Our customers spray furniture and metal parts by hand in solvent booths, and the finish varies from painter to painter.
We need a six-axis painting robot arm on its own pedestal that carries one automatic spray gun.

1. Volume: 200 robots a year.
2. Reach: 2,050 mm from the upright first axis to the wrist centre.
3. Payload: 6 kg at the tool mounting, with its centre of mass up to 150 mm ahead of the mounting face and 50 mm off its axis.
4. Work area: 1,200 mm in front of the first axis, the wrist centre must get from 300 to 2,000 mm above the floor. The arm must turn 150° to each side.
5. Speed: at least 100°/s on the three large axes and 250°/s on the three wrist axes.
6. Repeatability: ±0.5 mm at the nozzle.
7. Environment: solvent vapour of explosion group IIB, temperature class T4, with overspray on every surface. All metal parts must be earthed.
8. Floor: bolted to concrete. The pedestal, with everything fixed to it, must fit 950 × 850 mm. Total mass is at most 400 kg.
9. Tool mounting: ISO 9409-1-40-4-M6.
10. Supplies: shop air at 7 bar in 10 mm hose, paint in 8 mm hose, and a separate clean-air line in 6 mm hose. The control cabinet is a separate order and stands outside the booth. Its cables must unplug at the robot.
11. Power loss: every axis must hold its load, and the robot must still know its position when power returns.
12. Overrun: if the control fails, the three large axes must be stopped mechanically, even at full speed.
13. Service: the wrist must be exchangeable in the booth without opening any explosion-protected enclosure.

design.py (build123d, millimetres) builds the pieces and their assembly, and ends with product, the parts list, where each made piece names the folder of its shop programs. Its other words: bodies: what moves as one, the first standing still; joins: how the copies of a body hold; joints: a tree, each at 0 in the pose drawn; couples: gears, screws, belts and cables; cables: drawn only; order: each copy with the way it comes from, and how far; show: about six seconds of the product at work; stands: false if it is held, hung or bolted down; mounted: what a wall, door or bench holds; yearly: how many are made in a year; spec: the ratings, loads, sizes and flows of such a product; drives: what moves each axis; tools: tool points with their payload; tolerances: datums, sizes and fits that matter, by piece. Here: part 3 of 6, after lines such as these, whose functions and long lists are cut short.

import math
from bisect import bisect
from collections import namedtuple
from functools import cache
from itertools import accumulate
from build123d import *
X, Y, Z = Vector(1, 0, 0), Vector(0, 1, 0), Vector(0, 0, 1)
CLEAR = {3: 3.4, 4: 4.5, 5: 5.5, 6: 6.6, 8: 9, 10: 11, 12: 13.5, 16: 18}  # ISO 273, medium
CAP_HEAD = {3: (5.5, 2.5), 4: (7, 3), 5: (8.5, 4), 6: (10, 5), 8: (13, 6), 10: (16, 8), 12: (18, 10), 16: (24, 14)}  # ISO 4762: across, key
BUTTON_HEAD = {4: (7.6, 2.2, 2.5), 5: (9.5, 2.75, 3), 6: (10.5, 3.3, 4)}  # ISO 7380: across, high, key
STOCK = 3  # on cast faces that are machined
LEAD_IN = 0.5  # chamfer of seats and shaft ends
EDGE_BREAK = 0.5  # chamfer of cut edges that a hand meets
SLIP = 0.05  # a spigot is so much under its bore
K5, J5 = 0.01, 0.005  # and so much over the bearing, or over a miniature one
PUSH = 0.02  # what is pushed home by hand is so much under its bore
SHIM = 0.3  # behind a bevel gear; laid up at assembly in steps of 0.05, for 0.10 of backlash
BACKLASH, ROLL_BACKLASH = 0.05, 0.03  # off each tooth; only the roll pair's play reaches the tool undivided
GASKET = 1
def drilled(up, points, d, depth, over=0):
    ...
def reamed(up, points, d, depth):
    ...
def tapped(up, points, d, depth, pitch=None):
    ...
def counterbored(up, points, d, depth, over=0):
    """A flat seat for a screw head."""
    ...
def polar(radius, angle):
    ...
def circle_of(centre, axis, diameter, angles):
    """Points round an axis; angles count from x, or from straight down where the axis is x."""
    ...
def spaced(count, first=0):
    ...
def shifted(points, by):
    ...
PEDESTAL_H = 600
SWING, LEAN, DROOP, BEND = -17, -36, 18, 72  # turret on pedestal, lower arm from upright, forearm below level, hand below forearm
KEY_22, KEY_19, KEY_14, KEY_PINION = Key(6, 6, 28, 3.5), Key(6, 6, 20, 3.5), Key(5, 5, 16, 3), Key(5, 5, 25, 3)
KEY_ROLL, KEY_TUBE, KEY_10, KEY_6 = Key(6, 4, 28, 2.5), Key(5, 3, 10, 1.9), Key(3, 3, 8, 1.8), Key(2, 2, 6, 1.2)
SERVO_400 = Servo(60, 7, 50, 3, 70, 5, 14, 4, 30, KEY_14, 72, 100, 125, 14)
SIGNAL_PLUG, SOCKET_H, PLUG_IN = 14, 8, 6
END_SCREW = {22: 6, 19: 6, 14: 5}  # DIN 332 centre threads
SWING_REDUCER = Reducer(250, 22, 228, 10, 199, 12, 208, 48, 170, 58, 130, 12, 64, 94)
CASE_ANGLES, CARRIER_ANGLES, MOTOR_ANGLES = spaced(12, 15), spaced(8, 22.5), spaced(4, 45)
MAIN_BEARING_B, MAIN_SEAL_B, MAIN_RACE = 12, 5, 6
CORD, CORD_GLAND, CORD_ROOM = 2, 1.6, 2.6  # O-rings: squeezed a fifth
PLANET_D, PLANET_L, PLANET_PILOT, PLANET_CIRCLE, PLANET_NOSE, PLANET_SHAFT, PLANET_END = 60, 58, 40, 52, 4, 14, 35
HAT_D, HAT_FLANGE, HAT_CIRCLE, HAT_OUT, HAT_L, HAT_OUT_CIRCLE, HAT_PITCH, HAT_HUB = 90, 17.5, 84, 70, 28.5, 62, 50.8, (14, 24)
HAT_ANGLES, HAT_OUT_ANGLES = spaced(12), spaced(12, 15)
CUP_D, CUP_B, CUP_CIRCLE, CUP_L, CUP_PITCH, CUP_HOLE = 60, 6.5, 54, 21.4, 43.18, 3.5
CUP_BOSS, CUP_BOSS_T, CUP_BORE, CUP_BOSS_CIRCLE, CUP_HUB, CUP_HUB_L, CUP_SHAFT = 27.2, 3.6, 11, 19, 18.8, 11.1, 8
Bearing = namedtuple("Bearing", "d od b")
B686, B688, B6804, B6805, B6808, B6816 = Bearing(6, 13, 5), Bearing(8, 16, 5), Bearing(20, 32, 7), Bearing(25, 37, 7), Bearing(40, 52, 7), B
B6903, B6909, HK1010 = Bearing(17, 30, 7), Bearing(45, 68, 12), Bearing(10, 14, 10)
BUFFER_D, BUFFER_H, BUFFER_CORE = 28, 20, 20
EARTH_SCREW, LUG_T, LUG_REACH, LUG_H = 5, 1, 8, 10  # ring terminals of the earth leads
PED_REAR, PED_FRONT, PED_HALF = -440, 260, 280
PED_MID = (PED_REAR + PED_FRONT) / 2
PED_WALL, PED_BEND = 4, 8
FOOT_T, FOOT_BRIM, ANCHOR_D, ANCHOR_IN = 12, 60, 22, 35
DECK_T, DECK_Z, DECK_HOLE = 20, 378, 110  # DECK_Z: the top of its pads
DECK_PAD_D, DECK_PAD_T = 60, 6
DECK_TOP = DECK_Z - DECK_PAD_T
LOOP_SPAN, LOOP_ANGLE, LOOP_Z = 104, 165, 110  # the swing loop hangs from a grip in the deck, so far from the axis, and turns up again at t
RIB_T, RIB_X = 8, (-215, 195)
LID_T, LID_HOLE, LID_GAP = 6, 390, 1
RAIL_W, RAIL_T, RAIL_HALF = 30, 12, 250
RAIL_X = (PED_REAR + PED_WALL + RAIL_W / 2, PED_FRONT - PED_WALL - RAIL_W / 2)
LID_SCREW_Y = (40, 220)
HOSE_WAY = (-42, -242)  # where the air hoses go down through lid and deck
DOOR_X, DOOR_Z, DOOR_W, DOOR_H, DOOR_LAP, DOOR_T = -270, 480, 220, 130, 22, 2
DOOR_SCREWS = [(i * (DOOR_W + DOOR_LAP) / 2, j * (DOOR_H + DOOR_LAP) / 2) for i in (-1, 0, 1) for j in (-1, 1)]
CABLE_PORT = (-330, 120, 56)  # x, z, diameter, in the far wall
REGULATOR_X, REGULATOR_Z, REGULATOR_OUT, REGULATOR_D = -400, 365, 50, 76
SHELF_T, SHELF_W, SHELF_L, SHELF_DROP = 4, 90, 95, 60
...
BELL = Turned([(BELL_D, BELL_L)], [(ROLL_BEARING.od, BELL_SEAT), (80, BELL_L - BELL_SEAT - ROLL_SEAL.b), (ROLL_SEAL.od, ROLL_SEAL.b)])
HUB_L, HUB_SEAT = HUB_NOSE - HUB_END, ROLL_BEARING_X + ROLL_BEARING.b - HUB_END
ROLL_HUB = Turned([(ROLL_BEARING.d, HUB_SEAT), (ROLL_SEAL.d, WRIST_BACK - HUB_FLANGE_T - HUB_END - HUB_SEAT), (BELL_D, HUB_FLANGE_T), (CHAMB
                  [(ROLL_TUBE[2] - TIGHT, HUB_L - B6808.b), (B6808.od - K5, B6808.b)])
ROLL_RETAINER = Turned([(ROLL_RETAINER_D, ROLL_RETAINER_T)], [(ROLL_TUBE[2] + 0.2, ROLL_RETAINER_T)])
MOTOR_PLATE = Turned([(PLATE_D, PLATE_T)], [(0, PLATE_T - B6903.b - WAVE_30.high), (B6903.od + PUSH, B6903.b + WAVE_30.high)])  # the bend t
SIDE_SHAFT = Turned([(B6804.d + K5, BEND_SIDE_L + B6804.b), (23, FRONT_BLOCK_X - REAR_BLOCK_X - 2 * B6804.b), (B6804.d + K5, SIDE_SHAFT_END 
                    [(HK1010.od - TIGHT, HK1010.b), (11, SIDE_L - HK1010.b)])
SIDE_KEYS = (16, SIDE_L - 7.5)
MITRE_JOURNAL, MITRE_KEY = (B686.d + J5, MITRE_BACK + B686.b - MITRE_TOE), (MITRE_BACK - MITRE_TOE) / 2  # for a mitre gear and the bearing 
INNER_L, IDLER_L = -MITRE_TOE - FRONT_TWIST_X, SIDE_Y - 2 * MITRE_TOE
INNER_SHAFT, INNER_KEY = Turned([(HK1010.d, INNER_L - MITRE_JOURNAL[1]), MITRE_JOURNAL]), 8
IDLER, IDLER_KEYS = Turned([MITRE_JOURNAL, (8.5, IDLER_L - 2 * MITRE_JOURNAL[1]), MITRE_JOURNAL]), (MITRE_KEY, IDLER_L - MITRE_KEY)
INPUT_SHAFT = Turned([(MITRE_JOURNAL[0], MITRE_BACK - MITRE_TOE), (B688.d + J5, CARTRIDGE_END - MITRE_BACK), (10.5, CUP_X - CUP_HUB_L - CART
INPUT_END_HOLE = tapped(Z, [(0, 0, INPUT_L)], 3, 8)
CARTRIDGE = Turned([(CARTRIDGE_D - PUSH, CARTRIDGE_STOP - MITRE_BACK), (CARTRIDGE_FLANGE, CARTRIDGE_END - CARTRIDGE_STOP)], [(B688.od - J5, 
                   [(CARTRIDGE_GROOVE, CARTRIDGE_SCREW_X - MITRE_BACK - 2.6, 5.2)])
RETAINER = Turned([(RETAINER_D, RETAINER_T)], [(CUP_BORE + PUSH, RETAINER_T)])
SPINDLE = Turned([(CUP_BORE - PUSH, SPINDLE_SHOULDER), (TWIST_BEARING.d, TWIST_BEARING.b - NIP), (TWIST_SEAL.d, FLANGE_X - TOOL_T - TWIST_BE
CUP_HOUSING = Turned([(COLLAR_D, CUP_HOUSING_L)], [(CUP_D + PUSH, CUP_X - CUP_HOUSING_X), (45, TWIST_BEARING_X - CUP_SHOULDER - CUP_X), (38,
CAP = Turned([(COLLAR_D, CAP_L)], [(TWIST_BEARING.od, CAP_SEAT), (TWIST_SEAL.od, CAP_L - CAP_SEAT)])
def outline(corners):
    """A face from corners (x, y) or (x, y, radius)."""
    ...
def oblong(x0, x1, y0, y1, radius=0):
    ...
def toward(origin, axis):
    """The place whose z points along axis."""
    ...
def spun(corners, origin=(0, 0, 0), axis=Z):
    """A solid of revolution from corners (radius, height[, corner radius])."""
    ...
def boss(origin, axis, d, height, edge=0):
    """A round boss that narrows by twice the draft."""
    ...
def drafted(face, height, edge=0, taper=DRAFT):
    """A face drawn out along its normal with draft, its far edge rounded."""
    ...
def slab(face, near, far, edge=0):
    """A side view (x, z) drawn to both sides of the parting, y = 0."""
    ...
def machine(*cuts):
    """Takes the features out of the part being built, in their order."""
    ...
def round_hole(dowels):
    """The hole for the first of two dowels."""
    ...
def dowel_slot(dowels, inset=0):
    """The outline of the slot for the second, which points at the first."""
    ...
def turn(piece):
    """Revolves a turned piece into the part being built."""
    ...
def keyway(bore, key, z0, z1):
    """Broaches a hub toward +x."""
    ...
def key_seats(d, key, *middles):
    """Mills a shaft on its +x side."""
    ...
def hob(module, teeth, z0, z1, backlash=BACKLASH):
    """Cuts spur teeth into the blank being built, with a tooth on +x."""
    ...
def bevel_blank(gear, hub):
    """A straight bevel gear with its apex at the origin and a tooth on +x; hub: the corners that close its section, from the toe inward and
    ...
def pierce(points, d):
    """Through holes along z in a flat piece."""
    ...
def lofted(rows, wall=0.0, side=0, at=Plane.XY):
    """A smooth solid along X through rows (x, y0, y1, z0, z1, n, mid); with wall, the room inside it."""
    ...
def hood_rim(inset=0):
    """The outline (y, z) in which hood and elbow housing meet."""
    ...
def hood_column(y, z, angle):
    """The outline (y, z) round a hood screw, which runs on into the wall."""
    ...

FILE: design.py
def nosed(back, r, corner):
    """An outline that ends round about the wrist centre."""
    return outline([(back, -r, corner), (r, -r, r), (r, r, r), (back, r, corner)])


WRIST_POCKET_OUTLINE = oblong(POCKET_BACK, POCKET_FRONT, -WRIST_POCKET, WRIST_POCKET, 8.5)
WRIST_CHANNEL_OUTLINE = oblong(POCKET_FRONT - 10, 0, -CHANNEL_W / 2, CHANNEL_W / 2)
WRIST_CHEEK_OUTLINE = Face(oblong(POCKET_FRONT, 70, -70, 70).outer_wire(), [Wire.make_circle(WRIST_BOSS_D / 2)])
GEAR_WINDOW_OUTLINE = oblong(POCKET_BACK, CHAMBER_FLOOR + 2, -GEAR_WINDOW, GEAR_WINDOW, 6.5)
GEAR_WINDOW_FLOOR = 34


@cache
def wrist_body():
    r, back = BELL_D / 2, WRIST_BACK - STOCK
    with BuildPart() as body:
        add(slab(nosed(WRIST_BACK + 6, WRIST_R, 6), WRIST_NEAR - 2, WRIST_RIM + 2))
        add(spun([(0, back), (r, back), (r, COVER_BACK - 1), (r - 3, COVER_BACK + 6, 6), (r - 4, CHAMBER_FLOOR + 2, 20), (30, SHROUD_BACK - 3), (0, SHROUD_BACK - 3)], axis=X))
        add(boss(WRIST_PORT.points[0] + Y * 8, -Y, WRIST_PORT_SEAT.d - 2, 10, 1))
    return body.part


@cache
def wrist_rooms():
    cheek = WRIST_FLOOR - 7
    with BuildPart() as fork:
        extrude(Plane.XZ.offset(-cheek) * oblong(WRIST_THROAT, 90, -85, 85), amount=cheek - WRIST_NEAR + 25)  # where the hand swings
        add(boss(Y * (cheek - 1), Y, HAT_D - 5, HAT_SEAT - 1 - cheek, 2))  # the reducer's seat
        add(boss(Y * HAT_SEAT, -Y, WRIST_BOSS_D + 6, HAT_SEAT - WRIST_BOSS_END + 2), mode=Mode.SUBTRACT)  # bearing boss, inside the flexspline
        add([boss((p.X, cheek, p.Z), -Y, DOWEL_BOSS_D, DOWEL_BOSS_H, 2) for p in WRIST_BLOCK_DOWELS.points[2:]], mode=Mode.SUBTRACT)
        add(toward(Y * 20, Y) * Solid.make_cylinder(12, WRIST_RIM - 16))
        add(drafted(Plane.XZ.offset(-cheek) * oblong(SHROUD_BACK + 6, WRIST_THROAT - 6, -WRIST_R + 7, WRIST_R - 7, 10), cheek - WRIST_NEAR + 25, taper=0.5))  # hollow of the beam
        add(boss(WRIST_EARTH_SEATS.points[1] + Y * 9, -Y, 18, 9 + STOCK), mode=Mode.SUBTRACT)  # under the earth lead to the hand
        extrude(Plane.XZ.offset(-26) * oblong(CHAMBER_FLOOR + 16, SHROUD_BACK + 20, -WRIST_R + 9, WRIST_R - 9, 8), amount=53)  # its end, under the rear block
        for x, z in SHROUD_POINTS:  # bosses on the side walls
            extrude(Plane.XZ.offset(4 - WRIST_NEAR) * oblong(x - 6.5, x + 6.5, *sorted((z - math.copysign(6.5, z), 1.5 * z)), 6), amount=WRIST_NEAR - cheek - 5, mode=Mode.SUBTRACT)
    with BuildPart() as gears:
        add(spun([(0, WRIST_BACK - 50), (42, WRIST_BACK - 50), (42, CHAMBER_FLOOR - 2, 3), (0, CHAMBER_FLOOR - 2)], axis=X))
        add(drafted(-(Plane.XZ.offset(-WRIST_FLOOR - 2) * oblong(POCKET_BACK + 3, POCKET_FRONT - 3, 3 - WRIST_POCKET, WRIST_POCKET - 3, 8)), 17, taper=-3))
        extrude(Plane.XZ.offset(-WRIST_FLOOR - 4) * oblong(POCKET_BACK + 3, CHAMBER_FLOOR - 2, 3 - GEAR_WINDOW, GEAR_WINDOW - 3, 4), amount=11)
    return [fork.part, gears.part]


def make_wrist_housing():
    with BuildPart() as housing:
        add(wrist_body())
        add(wrist_rooms(), mode=Mode.SUBTRACT)
        machine(WRIST_BACK_FACE, WRIST_CHAMBER, WRIST_BEARING_SEAT, WRIST_BEARING_RELIEF, WRIST_HUB_HOLES, WRIST_HUB_DOWEL)
        extrude(Plane.XZ.offset(-WRIST_RIM) * oblong(COVER_BACK - 1, 70, -70, 70), amount=-12, mode=Mode.SUBTRACT)  # land of the gear cover
        extrude(Plane.XZ.offset(-WRIST_FLOOR) * WRIST_POCKET_OUTLINE, amount=-12, mode=Mode.SUBTRACT)
        extrude(Plane.XZ.offset(-GEAR_WINDOW_FLOOR) * GEAR_WINDOW_OUTLINE, amount=-12, mode=Mode.SUBTRACT)
        extrude(Plane.XZ.offset(-CHANNEL_FLOOR) * WRIST_CHANNEL_OUTLINE, amount=-12, mode=Mode.SUBTRACT)  # under the bend pinion's hub
        machine(WRIST_WHEEL_ROOM, WRIST_WHEEL_WAY, WRIST_CASE_HOLES, WRIST_BLOCK_HOLES, WRIST_BLOCK_DOWELS, WRIST_COVER_HOLES)
        extrude(Plane.XZ.offset(-WRIST_NEAR) * oblong(SHROUD_BACK - 1, 0, -70, 70), amount=12, mode=Mode.SUBTRACT)  # land of the shroud
        extrude(Plane.XZ.offset(-WRIST_CHEEK) * WRIST_CHEEK_OUTLINE, amount=12, dir=-Y, mode=Mode.SUBTRACT)  # the cheek, where the hand passes
        machine(WRIST_BOSS_FACE, WRIST_BEND_SEAT, *WRIST_WHEEL_SEATS, WRIST_SHROUD_HOLES, WRIST_PORT_SEAT, WRIST_PORT, WRIST_ZERO_DOT, WRIST_EARTH_SEATS, WRIST_EARTH_HOLES)
    return housing.part


def dished(back, r, height, edge, corner, taper):
    """A cover's dome, from its machining stock upward."""
    return drafted(Pos(0, 0, -2) * nosed(back, r, corner), height + 2, edge, taper)


def gear_cover_form(wall):
    """An arched cover that falls toward the nose."""
    with BuildPart() as form:
        add(drafted(Pos(0, 0, -2) * nosed(COVER_BACK + wall, WRIST_R - 1 - wall, 12 - wall), 50))
        add(lofted(GEAR_COVER_ROWS, wall), mode=Mode.INTERSECT)
    return form.part


@cache
def gear_cover_body():
    return gear_cover_form(0)


@cache
def gear_cover_rooms():
    with BuildPart() as room:
        add(gear_cover_form(COVER_WALL))
        add([boss(p + Z * 34, -Z, 19, 45) for p in GEAR_COVER_SEATS.points] + [boss(GEAR_COVER_PORT.points[0] + Z * 4, -Z, 20, 13, 2)], mode=Mode.SUBTRACT)
    return [room.part]


def make_gear_cover():
    with BuildPart() as cover:
        add(gear_cover_body())
        add(gear_cover_rooms(), mode=Mode.SUBTRACT)
        split(bisect_by=Plane.XY)
        machine(GEAR_COVER_SEATS, GEAR_COVER_HOLES, GEAR_COVER_PORT_SEAT, GEAR_COVER_PORT)
    return cover.part


@cache
def shroud_body():
    with BuildPart() as body:
        add(dished(SHROUD_BACK, SHROUD_R, SHROUD_H, 14, 22, 12))
        add(boss(Z * (SHROUD_H - 1), Z, SHROUD_BOSS, 3, 1.5))  # over the bend axis
    return body.part


@cache
def shroud_rooms():
    with BuildPart() as room:
        add(dished(SHROUD_BACK + COVER_WALL, SHROUD_R - COVER_WALL, SHROUD_H - COVER_WALL, 10, 18, 12))
        add(boss(Z * (SHROUD_H - COVER_WALL - 1), Z, SHROUD_BOSS - 2 * COVER_WALL, 3, 1.5))
        add([boss(p + Z * 9, -Z, 14, 17) for p in SHROUD_SEATS.points], mode=Mode.SUBTRACT)
    return [room.part]


def make_wrist_shroud():
    with BuildPart() as shroud:
        add(shroud_body())
        add(shroud_rooms(), mode=Mode.SUBTRACT)
        split(bisect_by=Plane.XY)
        machine(SHROUD_SEATS, SHROUD_HOLES)
    return shroud.part


@cache
def hand_body():
    r, top = COLLAR_D / 2, HAND_RIM + 2
    with BuildPart() as body:
        add(spun([(0, HAND_NEAR), (HAND_R - 1, HAND_NEAR, 4), (HAND_R, 0), (HAND_R - 1, top), (0, top)], axis=Y))
        add(spun([(0, COLLAR_X - 12), (HAND_NECK / 2 - 8, COLLAR_X - 12), (HAND_NECK / 2, COLLAR_X - 8), (r, COLLAR_X, 4), (r, HAND_FACE + 2), (0, HAND_FACE + 2)], axis=X))
        add(boss(Y * (HAND_NEAR - 1), Y, 42, HAND_POCKET + 1, 5), mode=Mode.SUBTRACT)  # lightens the barrel
        add(boss(HAND_EARTH_HOLE.points[0] + Y * 4, -Y, 11, 4))  # lifts the earth lug off the pocket's rounded edge
    return body.part


def make_hand():
    with BuildPart() as hand:
        add(hand_body())
        machine(HAND_SIDE, HAND_BEND_SEAT, HAND_GEAR_ROOM, HAND_SCREW_HOLES)
        machine(HAND_SCREW_SEATS, HAND_SET_HOLE, HAND_PORT, HAND_EARTH_HOLE, HAND_TWIST_PORT_SEAT, HAND_TWIST_PORT_WAY, HAND_TWIST_PORT)
        machine(HAND_FRONT, HAND_TWIST_SEAT, HAND_CUP_RELIEF, HAND_WAY, HAND_CARTRIDGE_SEAT, HAND_CAP_HOLES)
    return hand.part


# ---------------------------------------------------------------- Plate and sheet
INSIDE_REAR, INSIDE_FRONT, INSIDE_HALF = PED_REAR + PED_WALL, PED_FRONT - PED_WALL, PED_HALF - PED_WALL
FOOT_REAR, FOOT_FRONT, FOOT_HALF = PED_REAR - FOOT_BRIM, PED_FRONT + FOOT_BRIM, PED_HALF + FOOT_BRIM
ANCHOR_HOLES = [(x, j * (FOOT_HALF - ANCHOR_IN)) for x in (FOOT_REAR + ANCHOR_IN, FOOT_FRONT - ANCHOR_IN) for j in (-1, 1)]
WALL_H = PEDESTAL_H - LID_T - FOOT_T
DECK_BOLTS = tapped(Z, shifted(BASE_BOLT_POINTS, Z * DECK_T), 16, DECK_T + 5)
DECK_DOWELS = reamed(Z, shifted(BASE_DOWEL_POINTS, Z * DECK_T), 12, DECK_T + 2)
DECK_EARTH_HOLE = tapped(Z, [(-236, 0, DECK_T)], EARTH_SCREW, 10)
RAIL_HOLES = tapped(Z, [(0, j * y, RAIL_T) for y in LID_SCREW_Y for j in (-1, 1)], 6, RAIL_T + 3)
LID_HOLES = [(x, -y) for x in RAIL_X for y in LID_SCREW_Y]
# both walls are drawn as the near one stands: x from the pedestal's middle, z from the foot plate
SHELF_Z = REGULATOR_Z - FOOT_T
NEAR_WALL_HOLES = tapped(-Y, [(REGULATOR_X - PED_MID + u, -PED_HALF, SHELF_Z + v) for u, v in SHELF_SCREWS], 4, PED_WALL + 2)
DOOR_AT = (PED_MID - DOOR_X, DOOR_Z - FOOT_T)
FAR_WALL_HOLES = tapped(-Y, [(DOOR_AT[0] + u, -PED_HALF, DOOR_AT[1] + v) for u, v in DOOR_SCREWS], 4, PED_WALL + 2)
PANEL_HOLDER_HOLES = tapped(Z, [(x, y, PANEL_T) for x, y in HOLDER_SCREWS], 3, PANEL_T + 2)
PANEL_STANDOFF_HOLES = drilled(Z, [(BOARD_AT[0] + x, BOARD_AT[1] + y, PANEL_T) for x, y in BOARD_HOLES], STANDOFF_D, PANEL_T + 1)


def make_foot_plate():
    with BuildPart() as plate:
        extrude(oblong(FOOT_REAR, FOOT_FRONT, -FOOT_HALF, FOOT_HALF, 20), amount=FOOT_T)
        extrude(oblong(RIB_X[0] + 40, RIB_X[1] - 40, -PED_HALF + 50, PED_HALF - 50, 40), amount=FOOT_T, mode=Mode.SUBTRACT)
        pierce(ANCHOR_HOLES, ANCHOR_D)  # for M20 anchors
        chamfer(plate.edges().group_by(Axis.Z)[-1], EDGE_BREAK)
    return plate.part


def make_pedestal_rib():
    height = DECK_TOP - DECK_T - FOOT_T
    with BuildPart() as rib:
        extrude(oblong(-INSIDE_HALF + 20, INSIDE_HALF - 20, 0, height), amount=RIB_T)
        extrude(oblong(-170, 170, 70, height - 70, 50), amount=RIB_T, mode=Mode.SUBTRACT)
    return rib.part


def make_deck_plate():
    with BuildPart() as deck:
        extrude(oblong(INSIDE_REAR, INSIDE_FRONT, -INSIDE_HALF, INSIDE_HALF, 30), amount=DECK_T)
        pierce([(0, 0)], DECK_HOLE)
        pierce([polar(LOOP_SPAN, LOOP_ANGLE)], GRIP_HOLE)
        pierce([HOSE_WAY], PORT_D)
        extrude(oblong(INSIDE_REAR + 40, RIB_X[0] - 40, -INSIDE_HALF + 50, INSIDE_HALF - 50, 30), amount=DECK_T, mode=Mode.SUBTRACT)
        machine(DECK_BOLTS, DECK_DOWELS, DECK_EARTH_HOLE)
    return deck.part


def make_deck_pad():
    with BuildPart() as pad:
        Cylinder(DECK_PAD_D / 2, DECK_PAD_T, align=(Align.CENTER, Align.CENTER, Align.MIN))
        pierce([(0, 0)], CLEAR[16])
    return pad.part


def wall():
    """A long side and a short one, in one bend."""
    x, y = PED_FRONT - PED_MID, PED_HALF
    extrude(outline([(x, -y), (x, -INSIDE_HALF), (PED_WALL - x, -INSIDE_HALF, PED_BEND), (PED_WALL - x, INSIDE_HALF), (-x, INSIDE_HALF), (-x, -y, PED_BEND + PED_WALL)]), amount=WALL_H)
    outside = faces().sort_by(Axis.Y)[0].edges()
    chamfer([outside.sort_by(Axis.X)[-1], outside.sort_by(Axis.Z)[-1]], EDGE_BREAK)  # the free corner, and the top edge on round the bend


WALL_FACE = Plane.XZ.offset(INSIDE_HALF)
DOORWAY = Pos(DOOR_AT) * oblong(-DOOR_W / 2, DOOR_W / 2, -DOOR_H / 2, DOOR_H / 2, 12)
FITTING_PLAY = 0.4
NEAR_WALL_PORTS = [(x - PED_MID, z - FOOT_T, d) for x, z, d in (BLANK_PLUG, AIR_BUSH)]
FAR_WALL_PORTS = [(PED_MID - x, z - FOOT_T, d + play) for (x, z, d), play in ((CABLE_PORT, 0), *((port, FITTING_PLAY) for port in (AIR_UNION, PAINT_UNION, PURGE_UNION, INTERLOCK_SOCKET)))]


def make_near_wall():
    with BuildPart() as side:
        wall()
        add([WALL_FACE * Pos(x, z) * Solid.make_cylinder(d / 2, PED_WALL) for x, z, d in NEAR_WALL_PORTS], mode=Mode.SUBTRACT)
        machine(NEAR_WALL_HOLES)
    return side.part


def make_far_wall():
    with BuildPart() as side:
        wall()
        extrude(WALL_FACE * DOORWAY, amount=PED_WALL, mode=Mode.SUBTRACT)
        chamfer(side.edges(Select.LAST).group_by(Axis.Y)[0], EDGE_BREAK)
        add([WALL_FACE * Pos(x, z) * Solid.make_cylinder(d / 2, PED_WALL) for x, z, d in FAR_WALL_PORTS], mode=Mode.SUBTRACT)
        machine(FAR_WALL_HOLES)
    return side.part


def make_lid_rail():
    with BuildPart() as rail:
        extrude(oblong(-RAIL_W / 2, RAIL_W / 2, -RAIL_HALF, RAIL_HALF), amount=RAIL_T)
        machine(RAIL_HOLES)
    return rail.part


def make_lid_half():
    with BuildPart() as lid:
        extrude(outline([(PED_REAR, -PED_HALF, PED_BEND + PED_WALL), (PED_FRONT, -PED_HALF, 3), (PED_FRONT, -LID_GAP / 2), (PED_REAR, -LID_GAP / 2)]), amount=LID_T)
        pierce([(0, 0)], LID_HOLE)
        chamfer(lid.edges().filter_by(Plane.XY), EDGE_BREAK)  # on both faces, as the far half lies turned over
        pierce([HOSE_WAY], PORT_D)
        pierce(LID_HOLES, CLEAR[6])
    return lid.part


def make_service_door():
    x, y = DOOR_W / 2 + DOOR_LAP, DOOR_H / 2 + DOOR_LAP
    with BuildPart() as door:
        extrude(oblong(-x, x, -y, y, 10), amount=DOOR_T)
        pierce(DOOR_SCREWS, CLEAR[4])
    return door.part


def make_regulator_shelf():
    t = SHELF_T
    with BuildPart() as shelf:
        extrude(Plane.YZ * outline([(0, -SHELF_DROP), (0, 0, 2 * t), (-SHELF_L, 0), (-SHELF_L, -t), (-t, -t, t), (-t, -SHELF_DROP)]), amount=SHELF_W / 2, both=True)
        machine(drilled(Z, REGULATOR_SCREWS, CLEAR[6], t + 1), drilled(-Y, [(u, -t, v) for u, v in SHELF_SCREWS], CLEAR[4], t + 1))
    return shelf.part


def make_connector_plate():
    with BuildPart() as plate:
        extrude(oblong(-PANEL_W / 2, PANEL_W / 2, -PANEL_H / 2, PANEL_H / 2, 8), amount=PANEL_T)
        pierce(PANEL_SCREWS, CLEAR[5])
        for x, y, d in (POWER_SOCKET, SIGNAL_SOCKET):
            pierce([(x, y)], d + FITTING_PLAY)
        pierce([HOLDER_LEAD[:2]], HOLDER_LEAD[2])
        pierce([PANEL_EARTH], CLEAR[EARTH_SCREW])
        machine(PANEL_HOLDER_HOLES, PANEL_STANDOFF_HOLES)
    return plate.part


def make_connector_gasket():
    with BuildPart() as gasket:
        extrude(oblong(-PANEL_W / 2, PANEL_W / 2, -PANEL_H / 2, PANEL_H / 2, 8), amount=GASKET)
        extrude(oblong(-WINDOW_W / 2, WINDOW_W / 2, -WINDOW_H / 2, WINDOW_H / 2, 8), amount=GASKET, mode=Mode.SUBTRACT)
        pierce(PANEL_SCREWS, CLEAR[5])
    return gasket.part


def make_battery_board():
    with BuildPart() as board:
        extrude(oblong(-BOARD_W / 2, BOARD_W / 2, -BOARD_H / 2, BOARD_H / 2), amount=BOARD_T)
        pierce(BOARD_HOLES, 3.2)
    return board.part


def make_grip_plate():
    (first, last), reach = GRIP_POST_ANGLES, GRIP_POST_R + 7
    with BuildPart() as plate:
        extrude(Rot(0, 0, (first + last) / 2 + 180) * nosed(-reach, GRIP_PLATE_R, 12), amount=GRIP_PLATE_T)
        pierce([(0, 0)], GRIP_HOLE)
        pierce(TURRET_GRIP_HOLES.points, CLEAR[5])
    return plate.part


def guard_side(side):
    """The flat of one side of the motor guard, as corners (x, z) from the rear bend round to it again."""
    _, x0, x1 = side
    rear, foot = GUARD_REAR + 2 * GUARD_T, DISC_DECK + 2 * GUARD_T
    front = [(x1, GUARD_TOP, 8)] if side == GUARD_FAR else [(-150, GUARD_TOP, 8), (-150, 200, 60), (x1, 130, 30)]
    return [(rear, GUARD_TOP), *front, (x1, foot), (x0, foot), (x0, foot + 22, 4), (rear + 24, GUARD_LOW - 70, 70), (rear + 16, GUARD_LOW, 4), (rear, GUARD_LOW)]


def make_motor_guard():
    t = GUARD_T
    with BuildPart() as guard:
        y0, y1 = GUARD_NEAR[0], GUARD_FAR[0]
        rear = GUARD_REAR + 2 * t
        extrude(Pos(0, 0, GUARD_LOW) * outline([(rear, y0), (rear, y0 + t), (rear - t, y0 + t, t), (rear - t, y1 - t, t), (rear, y1 - t), (rear, y1), (GUARD_REAR, y1, 2 * t), (GUARD_REAR, y0, 2 * t)]), amount=GUARD_TOP - GUARD_LOW)
        for side in (GUARD_NEAR, GUARD_FAR):
            y, x0, x1 = side
            out, z = math.copysign(1, y), DISC_DECK
            extrude(Plane.XZ.offset(-y) * outline(guard_side(side)), amount=t, dir=-out * Y)
            foot = [(y, z + 2 * t), (y, z + t, t), (y + out * GUARD_FOOT, z + t), (y + out * GUARD_FOOT, z), (y - out * t, z, 2 * t), (y - out * t, z + 2 * t)]
            extrude(Plane.YZ.offset(x0) * outline(foot), amount=x1 - x0, dir=X)
        machine(drilled(Z, shifted(GUARD_SCREWS, Z * t), CLEAR[6], t + 1))
    return guard.part


def hub_disc(hub, thickness, opening=0):
    with BuildPart() as disc:
        Cylinder(hub.cover / 2, thickness, align=(Align.CENTER, Align.CENTER, Align.MIN))
        if opening:
            pierce([(0, 0)], opening)
        pierce([polar(hub.cover / 2 - COVER_BRIM, a) for a in COVER_ANGLES], CLEAR[5])
    return disc.part


def make_shoulder_cover():
    return hub_disc(SHOULDER_HUB, COVER_T)


def make_shoulder_gasket():
    return hub_disc(SHOULDER_HUB, GASKET, SHOULDER_HUB.opening + 4)


def make_elbow_cover():
    return hub_disc(ELBOW_HUB, COVER_T)


def make_elbow_gasket():
    return hub_disc(ELBOW_HUB, GASKET, ELBOW_HUB.opening + 4)


def make_chafe_pad():
    with BuildPart() as pad:
        extrude(oblong(-PAD_L / 2, PAD_L / 2, -PAD_W / 2, PAD_W / 2, 4), amount=PAD_T)
    return pad.part


def make_hood_gasket():
    with BuildPart() as gasket:
        extrude(hood_rim(), amount=GASKET, dir=Z)
        extrude(hood_rim(7), amount=GASKET, dir=Z, mode=Mode.SUBTRACT)
        for column in HOOD_COLUMNS:
            extrude((hood_column(*column) & hood_rim(3)).face(), amount=GASKET, dir=Z)
        pierce(HOOD_COLUMNS, RING_DOWEL_D + 0.2)
    return gasket.part


def make_grip_bracket():
    """Its x is the hood's y; the grip's middle is its origin."""
    half, top, screws = HOOD_RIB_Y + 7, BRACKET_TOP - BRACKET_GRIP_Z, BRACKET_SCREW_Z - BRACKET_GRIP_Z
    side = [(half, top, 4), (half, 2 * screws - top, 4), (BRACKET_R - 7, -BRACKET_R, 16)]
    with BuildPart() as bracket:
        extrude(outline(side + [(-x, *rest) for x, *rest in side[::-1]]), amount=BRACKET_T)
        pierce([(0, 0)], PORT_D)
        pierce([(j * HOOD_RIB_Y, screws) for j in (-1, 1)], CLEAR[5])
    return bracket.part


def make_wrist_gasket():
    with BuildPart() as gasket:
        extrude(nosed(COVER_BACK, WRIST_R - 1, 12), amount=GASKET)
        extrude(nosed(POCKET_BACK, WRIST_POCKET + 0.5, 8.5), amount=GASKET, mode=Mode.SUBTRACT)
        pierce(GEAR_COVER_POINTS, CLEAR[4])
    return gasket.part


GUN_BEND_END = GUN_T + GUN_BEND
GUN_LEG = [(-GUN_W / 2, GUN_BEND_END), (GUN_W / 2, GUN_BEND_END), (GUN_W / 2, 74, 20), (66, 116, 10), (32, 156, 10), (8, 134, 20), (-GUN_W / 2, 70, 30)]  # x, z
GUN_BRACKET_HOLES = drilled(Z, circle_of((0, 0, GUN_T), Z, TOOL_CIRCLE, MOTOR_ANGLES), CLEAR[6], GUN_T + 1)
GUN_BRACKET_DOWEL = reamed(Z, circle_of((0, 0, GUN_T), Z, TOOL_CIRCLE, [270]), TOOL_DOWEL, GUN_T + 1)
GUN_TOE = -TOOL_D / 2 - 4


def make_gun_bracket():
    inner = GUN_SIDE - GUN_T
    with BuildPart() as bracket:
        section = [(GUN_TOE, 0), (GUN_SIDE, 0, GUN_BEND_END), (GUN_SIDE, GUN_BEND_END), (inner, GUN_BEND_END), (inner, GUN_T, GUN_BEND), (GUN_TOE, GUN_T)]
        extrude(Plane.YZ * outline(section), amount=GUN_W / 2, both=True)
        extrude(Plane.XZ.offset(-inner) * outline(GUN_LEG), amount=GUN_T, dir=Y)
        machine(GUN_BRACKET_HOLES, GUN_BRACKET_DOWEL)
        machine(drilled(Y, [(x, GUN_SIDE, z) for x, z in GUN_SCREWS], CLEAR[6], GUN_T + 1))
    return bracket.part


# ---------------------------------------------------------------- Turned and milled pieces
def make_cable_sleeve():
    with BuildPart() as sleeve:
        turn(SLEEVE)
    return sleeve.part


def make_buffer_core():
    with BuildPart() as pin:
        turn(STOP_PIN)
    return pin.part


def make_swing_gear():
    with BuildPart() as gear:
        turn(SWING_GEAR)
        machine(SWING_GEAR_SEATS, SWING_GEAR_HOLES)
        hob(SWING_M, SWING_GEAR_Z, 0, GEAR_B)
    return gear.part


def toothed(blank, module, teeth):
    """Where a blank's teeth begin and end."""
    k = [d for d, _ in blank.outside].index(tip(module, teeth))
    start = sum(length for _, length in blank.outside[:k])
    return start, start + blank.outside[k][1]


def keyed_gear(blank, module, teeth, key, backlash=BACKLASH):
    with BuildPart() as gear:
        turn(blank)
        keyway(min(d for d, _ in blank.inside), key, 0, sum(length for _, length in blank.inside))
        hob(module, teeth, *toothed(blank, module, teeth), backlash)
    return gear.part

def make_swing_pinion():
    return keyed_gear(SWING_PINION, SWING_M, SWING_PINION_Z, KEY_22)


def make_end_pinion():
    return keyed_gear(END_PINION, TUBE_M, PINION_Z, KEY_14)


def make_middle_pinion():
    return keyed_gear(MIDDLE_PINION, TUBE_M, PINION_Z, KEY_14)


def make_roll_pinion():
    return keyed_gear(ROLL_PINION, TUBE_M, PINION_Z, KEY_PINION, ROLL_BACKLASH)


def make_roll_gear():
    return keyed_gear(ROLL_GEAR, TUBE_M, TUBE_GEAR_Z, KEY_ROLL, ROLL_BACKLASH)


def make_twist_gear():
    return keyed_gear(TWIST_GEAR, TUBE_M, TUBE_GEAR_Z, KEY_TUBE)


def make_bend_gear():
    return keyed_gear(BEND_GEAR, TUBE_M, TUBE_GEAR_Z, KEY_TUBE)


def make_bend_side_gear():
    return keyed_gear(BEND_SIDE_GEAR, TUBE_M, PINION_Z, KEY_TUBE)


def make_twist_side_gear():
    return keyed_gear(TWIST_SIDE_GEAR, TUBE_M, PINION_Z, KEY_10)


def keyed_shaft(blank, key, *middles):
    with BuildPart() as shaft:
        turn(blank)
        key_seats(round(blank.outside[0][0]), key, *middles)
    return shaft.part


def make_roll_tube():
    return keyed_shaft(ROLL_SHAFT, KEY_ROLL, *ROLL_KEYS)


def make_twist_tube():
    return keyed_shaft(TWIST_SHAFT, KEY_TUBE, *TWIST_KEYS)


def make_bend_tube():
    return keyed_shaft(BEND_SHAFT, KEY_TUBE, *BEND_KEYS)


def make_hollow_side_shaft():
    return keyed_shaft(SIDE_SHAFT, KEY_TUBE, *SIDE_KEYS)


def make_inner_side_shaft():
    with BuildPart() as shaft:
        turn(INNER_SHAFT)
        key_seats(HK1010.d, KEY_10, INNER_KEY)
        key_seats(B686.d, KEY_6, INNER_L - MITRE_KEY)
    return shaft.part


def make_idler_shaft():
    return keyed_shaft(IDLER, KEY_6, *IDLER_KEYS)


def make_twist_input_shaft():
    with BuildPart() as shaft:
        turn(INPUT_SHAFT)
        key_seats(B686.d, KEY_6, MITRE_KEY)
        machine(INPUT_END_HOLE)
    return shaft.part


def make_motor_plate():
    with BuildPart() as plate:
        turn(MOTOR_PLATE)
        machine(*PLATE_WAYS, *PLATE_PILOTS, PLATE_SCREW_HOLES, round_hole(PLATE_DOWELS), PLATE_PORT, PLATE_MOTOR_HOLES)
        extrude(dowel_slot(PLATE_DOWELS), amount=-PLATE_T, mode=Mode.SUBTRACT)
        machine(PLATE_PINION_SEAT, PLATE_DRIVE_SEATS, PLATE_DRIVE_HOLES)
    return plate.part


def make_roll_bearing_housing():
    with BuildPart() as bell:
        turn(BELL)
        machine(BELL_HOLES, BELL_ACCESS_HOLES, BELL_ZERO_HOLE)
    return bell.part


def make_roll_hub():
    with BuildPart() as hub:
        turn(ROLL_HUB)
        machine(HUB_SEATS, HUB_HOLES, HUB_DOWEL_HOLE, HUB_ZERO_HOLE, HUB_RETAINER_HOLES)
        keyway(ROLL_TUBE[2], KEY_ROLL, 0, HUB_L)
    return hub.part


def make_roll_retainer():
    """It clamps the roll bearing's inner ring; the roll tube's key passes its keyway."""
    with BuildPart() as ring:
        turn(ROLL_RETAINER)
        machine(ROLL_RETAINER_HOLES)
        keyway(ROLL_TUBE[2], KEY_ROLL, 0, ROLL_RETAINER_T)
    return ring.part


BLOCK_AXIS = SIDE_Y - WRIST_FLOOR
BLOCK_SIDE_CORNERS = [(BLOCK_HALF, 0), (BLOCK_HALF, BLOCK_FOOT), (BLOCK_R, BLOCK_FOOT, 2.5), (BLOCK_R, BLOCK_AXIS + BLOCK_R, BLOCK_R)]
BLOCK_CORNERS = BLOCK_SIDE_CORNERS + [(-y, *rest) for y, *rest in BLOCK_SIDE_CORNERS[::-1]]


def make_shaft_block():
    with BuildPart() as block:
        extrude(Plane.YZ * outline(BLOCK_CORNERS), amount=BLOCK_T, dir=X)
        machine(BLOCK_WAY, BLOCK_BORE, BLOCK_HOLES, round_hole(BLOCK_DOWELS))
        extrude(dowel_slot(BLOCK_DOWELS), amount=-BLOCK_DOWELS.depth, mode=Mode.SUBTRACT)
    return block.part


def make_input_cartridge():
    with BuildPart() as cartridge:
        turn(CARTRIDGE)
    return cartridge.part


RETAINER_HOLES = drilled(Z, circle_of((0, 0, RETAINER_T), Z, CUP_BOSS_CIRCLE, RETAINER_ANGLES), CLEAR[3], RETAINER_T + 1)
RETAINER_DOWELS = reamed(Z, circle_of((0, 0, RETAINER_T), Z, CUP_BOSS_CIRCLE, CUP_DOWEL_ANGLES), CUP_DOWEL, RETAINER_T + 1)


def make_bearing_retainer():
    """Between flexspline and spindle, it clamps the flange bearing's inner ring."""
    with BuildPart() as ring:
        turn(RETAINER)
        machine(RETAINER_HOLES, RETAINER_DOWELS)
    return ring.part


def make_flange_housing():
    with BuildPart() as housing:
        turn(CUP_HOUSING)
        machine(CUP_HOUSING_HOLES, CUP_HOUSING_CAP_HOLES, CUP_HOUSING_PORT_SEAT, CUP_HOUSING_PORT, CUP_HOUSING_DOT)
    return housing.part


def make_flange_spindle():
    with BuildPart() as spindle:
        turn(SPINDLE)
        machine(TOOL_HOLES, TOOL_DOWEL_HOLE, SPINDLE_FLUTES, SPINDLE_CUP_HOLES, SPINDLE_DOWELS, SPINDLE_DOT)
    return spindle.part


def make_flange_cap():
    with BuildPart() as cap:
        turn(CAP)
        machine(CAP_SEATS, CAP_HOLES, CAP_DOT)
    return cap.part


# ---------------------------------------------------------------- Bought: fasteners, bearings, seals
def hexagon(across, z0, z1, mode=Mode.ADD):
    extrude(Pos(0, 0, z0) * outline([polar(across / math.sqrt(3), a) for a in spaced(6)]), amount=z1 - z0, mode=mode)


def shank(d, length):
    return [(d / 2, -length + 0.1 * d), (0.4 * d, -length), (0, -length)]


@cache
def cap_screw(d, length):
    head, key = CAP_HEAD[d]
    with BuildPart() as screw:
        add(spun([(0, d), (head / 2 - 0.1 * d, d), (head / 2, 0.9 * d), (head / 2, 0), (d / 2, 0), *shank(d, length)]))
        hexagon(key, 0.45 * d, d, Mode.SUBTRACT)
    return screw.part


@cache
def button_screw(d, length):
    head, high, key = BUTTON_HEAD[d]
    with BuildPart() as screw:
        add(spun([(0, high), (0.33 * head, high, 0.4 * d), (head / 2, 0.15 * high), (head / 2, 0), (d / 2, 0), *shank(d, length)]))
        hexagon(key, 0.3 * high, high, Mode.SUBTRACT)
    return screw.part


@cache
def set_screw(d, length):
    with BuildPart() as screw:
        add(spun([(0, 0), (d / 2, 0), *shank(d, length)]))
        hexagon(d / 2, -0.6 * d, 0, Mode.SUBTRACT)
    return screw.part


def ring_of(bore, outside, z0, z1):
    return spun([(bore / 2, z0), (outside / 2, z0), (outside / 2, z1), (bore / 2, z1)])


@cache
def washer(bore, outside, thickness):
    with BuildPart() as disc:
        add(ring_of(bore, outside, 0, thickness))
    return disc.part


def wave_washer(size):
    wave = (size.high - size.t) / 2
    rims = [Edge.make_spline([(*polar(d / 2, a), wave + polar(wave, 3 * a)[0]) for a in spaced(36)], periodic=True) for d in (size.bore, size.od)]
    with BuildPart() as spring:
        extrude(Face.make_surface_from_curves(*rims), amount=size.t, dir=Z)
    return spring.part


@cache
def dowel(d, length):
    c = d / 10
    with BuildPart() as pin:
        add(spun([(0, 0), (d / 2 - c, 0), (d / 2, c), (d / 2, length - c), (d / 2 - c, length), (0, length)]))
    return pin.part


@cache
def parallel_key(key):
    with BuildPart() as bar:
        extrude(oblong(-key.length / 2, key.length / 2, -key.w / 2, key.w / 2, key.w / 2), amount=key.h)
    return bar.part


@cache
def circlip(clip):
    inner, gap = clip.groove / 2, clip.lug * 0.9
    with BuildPart() as ring:
        with BuildSketch():
            with Locations((0, 0.2 * clip.width)):
                Circle(inner + 0.8 * clip.width)
            with Locations((0, -0.6 * inner)):
                Rectangle(gap + 2 * clip.lug, inner, align=(Align.CENTER, Align.MAX))
            Circle(inner + clip.lug, mode=Mode.INTERSECT)
            Circle(inner, mode=Mode.SUBTRACT)
            Rectangle(gap, 2 * inner, align=(Align.CENTER, Align.MAX), mode=Mode.SUBTRACT)
        extrude(amount=clip.t)
    return ring.part


@cache
def bearing_ring(bearing, outer):
    """The row of balls or rollers is drawn as one ridge on the inner ring."""
    d, od, b = bearing
    pitch, ball, c = (d + od) / 4, min((od - d) / 8, b / 3), 0.3
    inner_land, outer_land = d / 2 + (od - d) * 0.155, od / 2 - (od - d) * 0.155
    with BuildPart() as ring:
        track = Solid.make_torus(pitch, ball + 0.03 * outer, Plane.XY.offset(b / 2))
        if outer:
            add(spun([(outer_land, 0), (od / 2 - c, 0), (od / 2, c), (od / 2, b - c), (od / 2 - c, b), (outer_land, b)]))
            add(track, mode=Mode.SUBTRACT)
        else:
            add(spun([(d / 2 + c, 0), (inner_land, 0), (inner_land, b), (d / 2 + c, b), (d / 2, b - c), (d / 2, c)]))
            add(track)
    return ring.part


@cache
def lip_seal(seal):
    """Its closed side lies on z = 0."""
    r, R, b = seal.d / 2, seal.od / 2, seal.b
    t = min(1, (R - r) / 5)  # the narrow series is finer throughout
    with BuildPart() as ring:
        add(spun([(r + t, 0), (R - 0.4, 0), (R, 0.4), (R, b), (R - 1.3 * t, b), (R - 1.3 * t, 1.5 * t), (r + 2 * t, 1.5 * t), (r + 2.2 * t, b - t), (r + 0.6 * t, b - t), (r, b - 2 * t), (r + t, b - 4 * t)]))
    return ring.part


@cache
def o_ring(bore):
    with BuildPart() as ring:
        Torus((bore + CORD) / 2, CORD / 2)
    return ring.part


def make_grease_plug():
    with BuildPart() as plug:
        add(spun([(0, 3), (5.5, 3), (6, 2.5), (6, 0), (4, 0), *shank(8, 8)]))
        hexagon(4, -1, 3, Mode.SUBTRACT)
    return plug.part


@cache
def buffer(d, core):
    with BuildPart() as ring:
        add(spun([(core / 2, BUFFER_H), (d / 2, BUFFER_H, 2), (d / 2, 0), (core / 2, 0)]))
    return ring.part


def hex_nut(d, across, height):
    with BuildPart() as nut:
        hexagon(across, 0, height)
        pierce([(0, 0)], d)
    return nut.part


CLIP_POST_HOLE = tapped(Z, [(0, 0, CLIP_POST_L)], 6, 12)


def make_clip_post():
    with BuildPart() as post:
        hexagon(CLIP_POST_HEX, 0, CLIP_POST_L)
        add(spun([(0, 0), (3, 0), *shank(6, CLIP_POST_STUD)]))
        machine(CLIP_POST_HOLE)
    return post.part


def make_earth_lug():
    """Its barrel stands up beside the screw, toward +x."""
    with BuildPart() as lug:
        Cylinder(5, LUG_T, align=(Align.CENTER, Align.CENTER, Align.MIN))
        extrude(oblong(0, LUG_REACH, -2, 2), amount=LUG_T)
        add(Pos(LUG_REACH, 0, 0) * Solid.make_cylinder(2.5, LUG_H))
        pierce([(0, 0)], EARTH_SCREW + 0.3)
    return lug.part


# ---------------------------------------------------------------- Bought: motors (the shaft along +z from the flange face) and reducers
def motor_outline(servo, corner):
    """A square whose corners are cut back to that distance from the axis."""
    half = servo.frame / 2
    flat = corner * math.sqrt(2) - half
    return outline([(*tuple(Vector(half, j * flat).rotate(Axis.Z, a))[:2], 2) for a in spaced(4) for j in (-1, 1)])


def motor_body(servo):
    return motor_outline(servo, servo.circle / 2 - CAP_HEAD[servo.screw][0] / 2 - 1)


def sockets(servo):
    """Mouths of the power and of the encoder socket; a plug's lead leaves toward the shaft."""
    x, y = servo.frame / 2 + SOCKET_H, servo.frame / 6
    return [Plane(p, x_dir=Z, z_dir=X).location for p in ((x, -y, servo.plug - servo.stator), (x, y, -(servo.brake + servo.encoder) / 2))]


def plug_stem(d):
    """Round with one flat, so that it goes in one way only."""
    return (Pos(0, 0, -PLUG_IN) * Solid.make_cylinder(0.3 * d, PLUG_IN)).cut(Pos(0.22 * d, -d / 2, -PLUG_IN) * Solid.make_box(d, d, PLUG_IN))


def socket(mouth, d, height):
    add(mouth * Pos(0, 0, -height) * Solid.make_cylinder(d / 2, height))
    add(mouth * plug_stem(d), mode=Mode.SUBTRACT)


@cache
def plug(d):
    with BuildPart() as shell:
        add(spun([(0, 0), (d / 2, 0), (d / 2, 1.1 * d, 0.2 * d), (0, 1.1 * d)]))
        add(spun([(0, 0), (0.38 * d, 0), (0.38 * d, 1.5 * d, 0.06 * d), (0, 1.5 * d)], (0, 0, 0.55 * d), X))
        add(plug_stem(d))
    return shell.part


def journal_r(servo):
    return servo.shaft / 2 + 3


def end_hole(servo):
    return tapped(Z, [(0, 0, servo.length)], END_SCREW[servo.shaft], 18)


@cache
def motor_stator(servo):
    with BuildPart() as stator:
        extrude(motor_outline(servo, servo.circle / 2 + servo.screw + 1), amount=-servo.flange)
        extrude(motor_body(servo), amount=-servo.stator)
        add(spun([(0, 0), (servo.pilot / 2, 0), (servo.pilot / 2, servo.pilot_h - LEAD_IN), (servo.pilot / 2 - LEAD_IN, servo.pilot_h), (0, servo.pilot_h)]))
        socket(sockets(servo)[0], servo.plug, SOCKET_H + servo.frame / 8)
        add(Pos(0, 0, -servo.stator) * Solid.make_cylinder(journal_r(servo) + SLIP, servo.stator + servo.pilot_h), mode=Mode.SUBTRACT)
        add(Pos(0, 0, 10 - servo.stator) * Solid.make_cylinder(servo.frame / 4 + 0.5, servo.stator - 22), mode=Mode.SUBTRACT)  # air gap
        machine(drilled(Z, circle_of((0, 0, 0), Z, servo.circle, MOTOR_ANGLES), CLEAR[servo.screw], servo.flange + 0.5))
    return stator.part


@cache
def motor_rotor(servo):
    r, core, tail, disc = journal_r(servo), servo.frame / 4, servo.shaft / 3, -(servo.stator + servo.brake) / 2
    with BuildPart() as rotor:
        add(spun([(0, servo.length), (servo.shaft / 2 - LEAD_IN, servo.length), (servo.shaft / 2, servo.length - LEAD_IN), (servo.shaft / 2, servo.shoulder), (r, servo.shoulder),
                  (r, -12.1), (core, -12.1), (core, 10.1 - servo.stator), (r, 10.1 - servo.stator), (r, 1 - servo.stator), (tail, 1 - servo.stator),
                  (tail, disc + 2), (0.33 * servo.frame, disc + 2), (0.33 * servo.frame, disc - 2), (tail, disc - 2),  # brake disc
                  (tail, -servo.brake - 6), (core, -servo.brake - 6), (core, -servo.brake - 8), (0, -servo.brake - 8)]))  # code disc
        key_seats(servo.shaft, servo.key, (servo.shoulder + servo.length) / 2)
        machine(end_hole(servo))
    return rotor.part


@cache
def motor_brake(servo):
    disc = -(servo.stator + servo.brake) / 2
    with BuildPart() as brake:
        extrude(Pos(0, 0, -servo.stator) * motor_body(servo), amount=servo.stator - servo.brake)
        add(Pos(0, 0, -servo.brake) * Solid.make_cylinder(servo.shaft / 3 + 1, servo.brake - servo.stator), mode=Mode.SUBTRACT)
        add(Pos(0, 0, disc - 2.2) * Solid.make_cylinder(0.33 * servo.frame + 1, 4.4), mode=Mode.SUBTRACT)
    return brake.part


@cache
def motor_encoder(servo):
    r, inner = 0.43 * servo.frame, servo.frame / 4 + 3
    with BuildPart() as encoder:
        add(spun([(0, -servo.brake), (r, -servo.brake), (r, -servo.encoder, servo.frame / 12), (0, -servo.encoder)]))
        socket(sockets(servo)[1], SIGNAL_PLUG, SOCKET_H + servo.frame / 5)
        add(Pos(0, 0, -servo.brake - 12) * Solid.make_cylinder(inner, 12), mode=Mode.SUBTRACT)
    return encoder.part


def main_bearing_z(reducer):
    return 3 - reducer.spigot_h + 4, reducer.body_h - MAIN_SEAL_B - 1 - MAIN_BEARING_B


def case_ring_bore(reducer):
    return reducer.spigot + 2


@cache
def reducer_case(reducer):
    """With the ring of needles between the seats of the two main bearings."""
    r, (low, high), groove = reducer.carrier / 2, main_bearing_z(reducer), case_ring_bore(reducer) / 2 - 0.3
    with BuildPart() as case:
        add(spun([(r + MAIN_RACE, -reducer.spigot_h), (reducer.spigot / 2 - 1, -reducer.spigot_h), (reducer.spigot / 2, 1 - reducer.spigot_h), (reducer.spigot / 2, 0),
                  (groove, 0), (groove, CORD_GLAND), (groove + CORD_ROOM, CORD_GLAND), (groove + CORD_ROOM, 0), (reducer.od / 2, 0), (reducer.od / 2, reducer.flange),
                  (reducer.body / 2, reducer.flange), (reducer.body / 2, reducer.body_h), (r + MAIN_RACE, reducer.body_h),
                  (r + MAIN_RACE, high), (r - MAIN_RACE + 1, high), (r - MAIN_RACE + 1, low + MAIN_BEARING_B), (r + MAIN_RACE, low + MAIN_BEARING_B)]))
        machine(drilled(-Z, circle_of((0, 0, 0), Z, reducer.circle, CASE_ANGLES), CLEAR[reducer.screw], reducer.flange + 0.5))
    return case.part


# Grease passes the swing reducer's cycloidal stage, drawn as three bores, and leaves inside the carrier's O-ring
CARRIER_GREASE_WAYS = [counterbored(-Z, circle_of((0, 0, 2 - SWING_REDUCER.spigot_h), Z, 94, spaced(3, 30)), 12, 60),
                       counterbored(Z, circle_of((0, 0, SWING_REDUCER.out), Z, 2 * GALLERY_R + 2, spaced(3, 30)), 8, 16)]


@cache
def reducer_carrier(reducer):
    r, (low, high), back = reducer.carrier / 2, main_bearing_z(reducer), 2 - reducer.spigot_h
    with BuildPart() as carrier:
        add(spun([(reducer.bore / 2, back), (r, back), (r, low - SLIP), (r - MAIN_RACE, low - SLIP), (r - MAIN_RACE, high + MAIN_BEARING_B + SLIP), (r, high + MAIN_BEARING_B + SLIP),
                  (r, reducer.out - LEAD_IN), (r - LEAD_IN, reducer.out), (reducer.bore / 2, reducer.out)]))
        if reducer == SWING_REDUCER:
            add(Pos(0, 0, back) * Solid.make_cylinder(CENTRE_GEAR_R + SLIP, CENTRE_GEAR_IN - back + 0.1), mode=Mode.SUBTRACT)
            machine(*CARRIER_GREASE_WAYS)
        groove = reducer.ring / 2 - 0.3
        add(ring_of(2 * groove, 2 * (groove + CORD_ROOM), reducer.out - CORD_GLAND, reducer.out), mode=Mode.SUBTRACT)
        machine(carrier_holes(reducer))
    return carrier.part


def carrier_holes(reducer):
    return tapped(Z, circle_of((0, 0, reducer.out), Z, reducer.out_circle, CARRIER_ANGLES), reducer.out_screw, 19)


@cache
def main_bearing(reducer):
    return washer(reducer.carrier - 2 * MAIN_RACE + 2 * SLIP, reducer.carrier + 2 * MAIN_RACE, MAIN_BEARING_B)


@cache
def main_seal(reducer):
    return lip_seal(Bearing(reducer.carrier, reducer.carrier + 2 * MAIN_RACE, MAIN_SEAL_B))


CENTRE_GEAR_R, CENTRE_GEAR_IN, CENTRE_FLANGE = 42, 30, 8
CENTRE_GEAR_HOLES = tapped(-Z, circle_of((0, 0, -GEAR_Z), Z, GEAR_CIRCLE, GEAR_ANGLES), 6, CENTRE_FLANGE)


def make_centre_gear():
    bore, spigot, flange = SWING_REDUCER.bore / 2, (GEAR_BORE - SLIP) / 2, GEAR_CIRCLE / 2 + 7
    with BuildPart() as gear:
        add(spun([(bore, CENTRE_GEAR_IN), (CENTRE_GEAR_R, CENTRE_GEAR_IN), (CENTRE_GEAR_R, CENTRE_FLANGE - GEAR_Z), (flange, CENTRE_FLANGE - GEAR_Z), (flange, -GEAR_Z), (spigot, -GEAR_Z), (spigot, -GEAR_Z - 5), (bore, -GEAR_Z - 5)]))
        machine(CENTRE_GEAR_HOLES)
    return gear.part


INPUT_WEB = 8  # under the end screw's head


@cache
def input_gear(servo, reach):
    """In the motor's coordinates: a hub on its shaft, and a stem that reaches the reducer's spur stage."""
    hub, end = servo.shaft / 2 + 7, servo.length + 1
    with BuildPart() as gear:
        add(spun([(servo.shaft / 2, servo.shoulder), (hub, servo.shoulder), (hub, end + 2), (10.5, end + 2), (10.5, reach), (5.5, reach), (5.5, end + INPUT_WEB), (CLEAR[6] / 2, end + INPUT_WEB), (CLEAR[6] / 2, end), (servo.shaft / 2, end)]))
        keyway(servo.shaft, servo.key, servo.shoulder, end)
    return gear.part


PLANET_FRONT = tapped(Z, circle_of((0, 0, 0), Z, PLANET_CIRCLE, MOTOR_ANGLES), 5, 12)
PLANET_REAR = tapped(-Z, circle_of((0, 0, -PLANET_L), Z, SERVO_400.circle, MOTOR_ANGLES), 5, 12)
PLANET_KEY = 20


@cache
def planet_case():
    with BuildPart() as case:
        add(spun([(0, 3), (PLANET_PILOT / 2 - LEAD_IN, 3), (PLANET_PILOT / 2, 3 - LEAD_IN), (PLANET_PILOT / 2, 0), (PLANET_D / 2, 0), (PLANET_D / 2, -PLANET_L), (0, -PLANET_L)]))
        extrude(Pos(0, 0, -PLANET_L) * motor_outline(SERVO_400, SERVO_400.circle / 2 + 6), amount=12)
        add(spun([(0, 3), (10.05, 3), (10.05, -8), (21, -8), (21, -24), (13.05, -24), (13.05, 4 - PLANET_L), (SERVO_400.pilot / 2 + SLIP / 2, 4 - PLANET_L), (SERVO_400.pilot / 2 + SLIP / 2, -PLANET_L), (0, -PLANET_L)]), mode=Mode.SUBTRACT)
        machine(PLANET_FRONT, PLANET_REAR)
    return case.part


@cache
def planet_output():
    r = PLANET_SHAFT / 2
    with BuildPart() as output:
        add(spun([(0, PLANET_END), (r - LEAD_IN, PLANET_END), (r, PLANET_END - LEAD_IN), (r, PLANET_NOSE), (10, PLANET_NOSE), (10, -8.1), (20.5, -8.1), (20.5, -23.9), (0, -23.9)]))
        key_seats(PLANET_SHAFT, KEY_PINION, PLANET_KEY)
    return output.part


@cache
def planet_input():
    """In the motor's coordinates."""
    with BuildPart() as sun:
        add(spun([(SERVO_400.shaft / 2, SERVO_400.shoulder), (13, SERVO_400.shoulder), (13, PLANET_L - 24.2), (0, PLANET_L - 24.2), (0, SERVO_400.length + 1), (SERVO_400.shaft / 2, SERVO_400.length + 1)]))
        keyway(SERVO_400.shaft, KEY_14, SERVO_400.shoulder, SERVO_400.length + 1)
    return sun.part


# The strain wave reducers' fine teeth are drawn as smooth faces, and their wave generators round
HAT_OUT_HOLES = tapped(Z, circle_of((0, 0, HAT_L), Z, HAT_OUT_CIRCLE, HAT_OUT_ANGLES), 3, 6.5)
HAT_RACE_Z, HAT_ROLLER, FLEX_WALL = 10, 3, 0.8
CUP_SET_Z = (CUP_B + CUP_HUB_L) / 2
CUP_SET_HOLES = [tapped(way, [way * CUP_HUB / 2 + Z * CUP_SET_Z], 3, (CUP_HUB - CUP_SHAFT) / 2 + 0.5) for way in (X, -Y)]


def hat_race(gap):
    """Corners of the crossed rollers' track, toward the hand."""
    r = HAT_OUT / 2 + gap
    return [(r, HAT_RACE_Z - HAT_ROLLER), (r + HAT_ROLLER, HAT_RACE_Z), (r, HAT_RACE_Z + HAT_ROLLER)]


def make_bend_reducer_case():
    """The bearing's outer ring with the flexspline."""
    r, race, flex = HAT_D / 2, HAT_OUT / 2 + SLIP, HAT_PITCH / 2 - 0.1
    with BuildPart() as case:
        add(spun([(flex - FLEX_WALL, HAT_L - 0.5), (flex - FLEX_WALL, 1), (race, 1), (race + 1, 0), (r - LEAD_IN, 0), (r, LEAD_IN), (r, HAT_FLANGE), (race, HAT_FLANGE),
                  *hat_race(SLIP)[::-1], (race, 1 + FLEX_WALL), (flex, 1 + FLEX_WALL), (flex, HAT_L - 0.5)]))
        pierce(circle_of((0, 0, 0), Z, HAT_CIRCLE, HAT_ANGLES), CUP_HOLE)
    return case.part


def make_bend_reducer_output():
    """The bearing's inner ring with the circular spline."""
    r, teeth = HAT_OUT / 2, HAT_PITCH / 2
    with BuildPart() as output:
        add(spun([(teeth + 1, 3), (r, 3), *hat_race(0), (r, HAT_L - LEAD_IN), (r - LEAD_IN, HAT_L), (teeth, HAT_L), (teeth, HAT_L - 8.5), (teeth + 1, HAT_L - 8.5)]))
        machine(HAT_OUT_HOLES)
    return output.part


def make_bend_wave_generator():
    (start, end), r, bore = HAT_HUB, HAT_PITCH / 2 - FLEX_WALL - 0.2, B6804.d + K5 + PUSH
    with BuildPart() as cam:
        add(spun([(bore / 2, start), (13, start), (13, HAT_L - 8.5), (r, HAT_L - 8.5), (r, HAT_L - 1), (16, HAT_L - 1), (16, end), (bore / 2, end)]))
        keyway(B6804.d, KEY_10, start, end)
    return cam.part


def make_twist_circular_spline():
    with BuildPart() as ring:
        turn(Turned([(CUP_D, CUP_B)], [(CUP_PITCH + 0.1, CUP_B)]))
        pierce(circle_of((0, 0, 0), Z, CUP_CIRCLE, spaced(12)), CUP_HOLE)
    return ring.part

def make_twist_flexspline():
    r, hub, low = CUP_PITCH / 2 - 0.15, CUP_BOSS / 2, -CUP_L
    with BuildPart() as cup:
        add(spun([(CUP_BORE / 2, low), (hub, low), (hub, low + 0.5), (r, low + 0.5, 2.5), (r, CUP_B), (r - FLEX_WALL, CUP_B), (r - FLEX_WALL, low + 1, 2), (hub, low + 1), (hub, low + CUP_BOSS_T), (CUP_BORE / 2, low + CUP_BOSS_T)]))
        machine(drilled(-Z, circle_of((0, 0, low), Z, CUP_BOSS_CIRCLE, RETAINER_ANGLES), CUP_HOLE, CUP_BOSS_T + 1))
        machine(reamed(-Z, circle_of((0, 0, low), Z, CUP_BOSS_CIRCLE, [-a for a in CUP_DOWEL_ANGLES]), CUP_DOWEL, CUP_BOSS_T + 1))
    return cup.part


def make_twist_wave_generator():
    r = CUP_PITCH / 2 - FLEX_WALL - 0.25
    with BuildPart() as cam:
        add(spun([(CUP_SHAFT / 2, 0), (r, 0), (r, CUP_B - 0.3), (CUP_HUB / 2, CUP_B - 0.3), (CUP_HUB / 2, CUP_HUB_L), (CUP_SHAFT / 2, CUP_HUB_L)]))
        machine(*CUP_SET_HOLES)
    return cam.part


# ---------------------------------------------------------------- Bought: bevel gears, lapped in pairs
def meshing(spin, teeth, line, mate):
    """Where a tooth of the mate stands, if the gear's own stands at spin and the mate lies toward line."""
    return line + 180 + (line - spin) * teeth / mate + 180 / mate


def bevel_meshing(off_line, gear, line):
    """The same for a bevel gear whose tooth stands off_line from the line of contact."""
    return line - off_line * gear.teeth / gear.mate + 180 / gear.mate


SIDE_SPIN = meshing(0, TUBE_GEAR_Z, 90, PINION_Z) % (360 / PINION_Z) + 270
WHEEL_SPIN = bevel_meshing(270 - SIDE_SPIN, BEND_PINION, 180)
IDLER_SPIN = bevel_meshing(270 - SIDE_SPIN, MITRE, 180)
INPUT_SPIN = bevel_meshing(-IDLER_SPIN - BEND, MITRE, 90)
WHEEL_KEY, WHEEL_CLIP = SIDE_Y - HAT_SEAT + sum(HAT_HUB) / 2, SIDE_Y - HAT_SEAT + HAT_HUB[1]  # from the wheel's apex


def make_mitre_gear():
    """The step on its hub bears, through a shim, on a bearing's inner ring alone."""
    bore, hub, back = (B686.d - J5) / 2, MITRE_HUB / 2, MITRE_BACK - SHIM
    with BuildPart() as gear:
        bevel_blank(MITRE, lambda toe, heel: [(bore, toe[1]), (bore, back), (5, back), (5, MITRE_BACK - 1), (hub, MITRE_BACK - 1), (hub, heel[1] + 0.6), (heel[0] - 0.6, heel[1] + 0.6)])
        keyway(B686.d, KEY_6, 0, MITRE_BACK)
    return gear.part
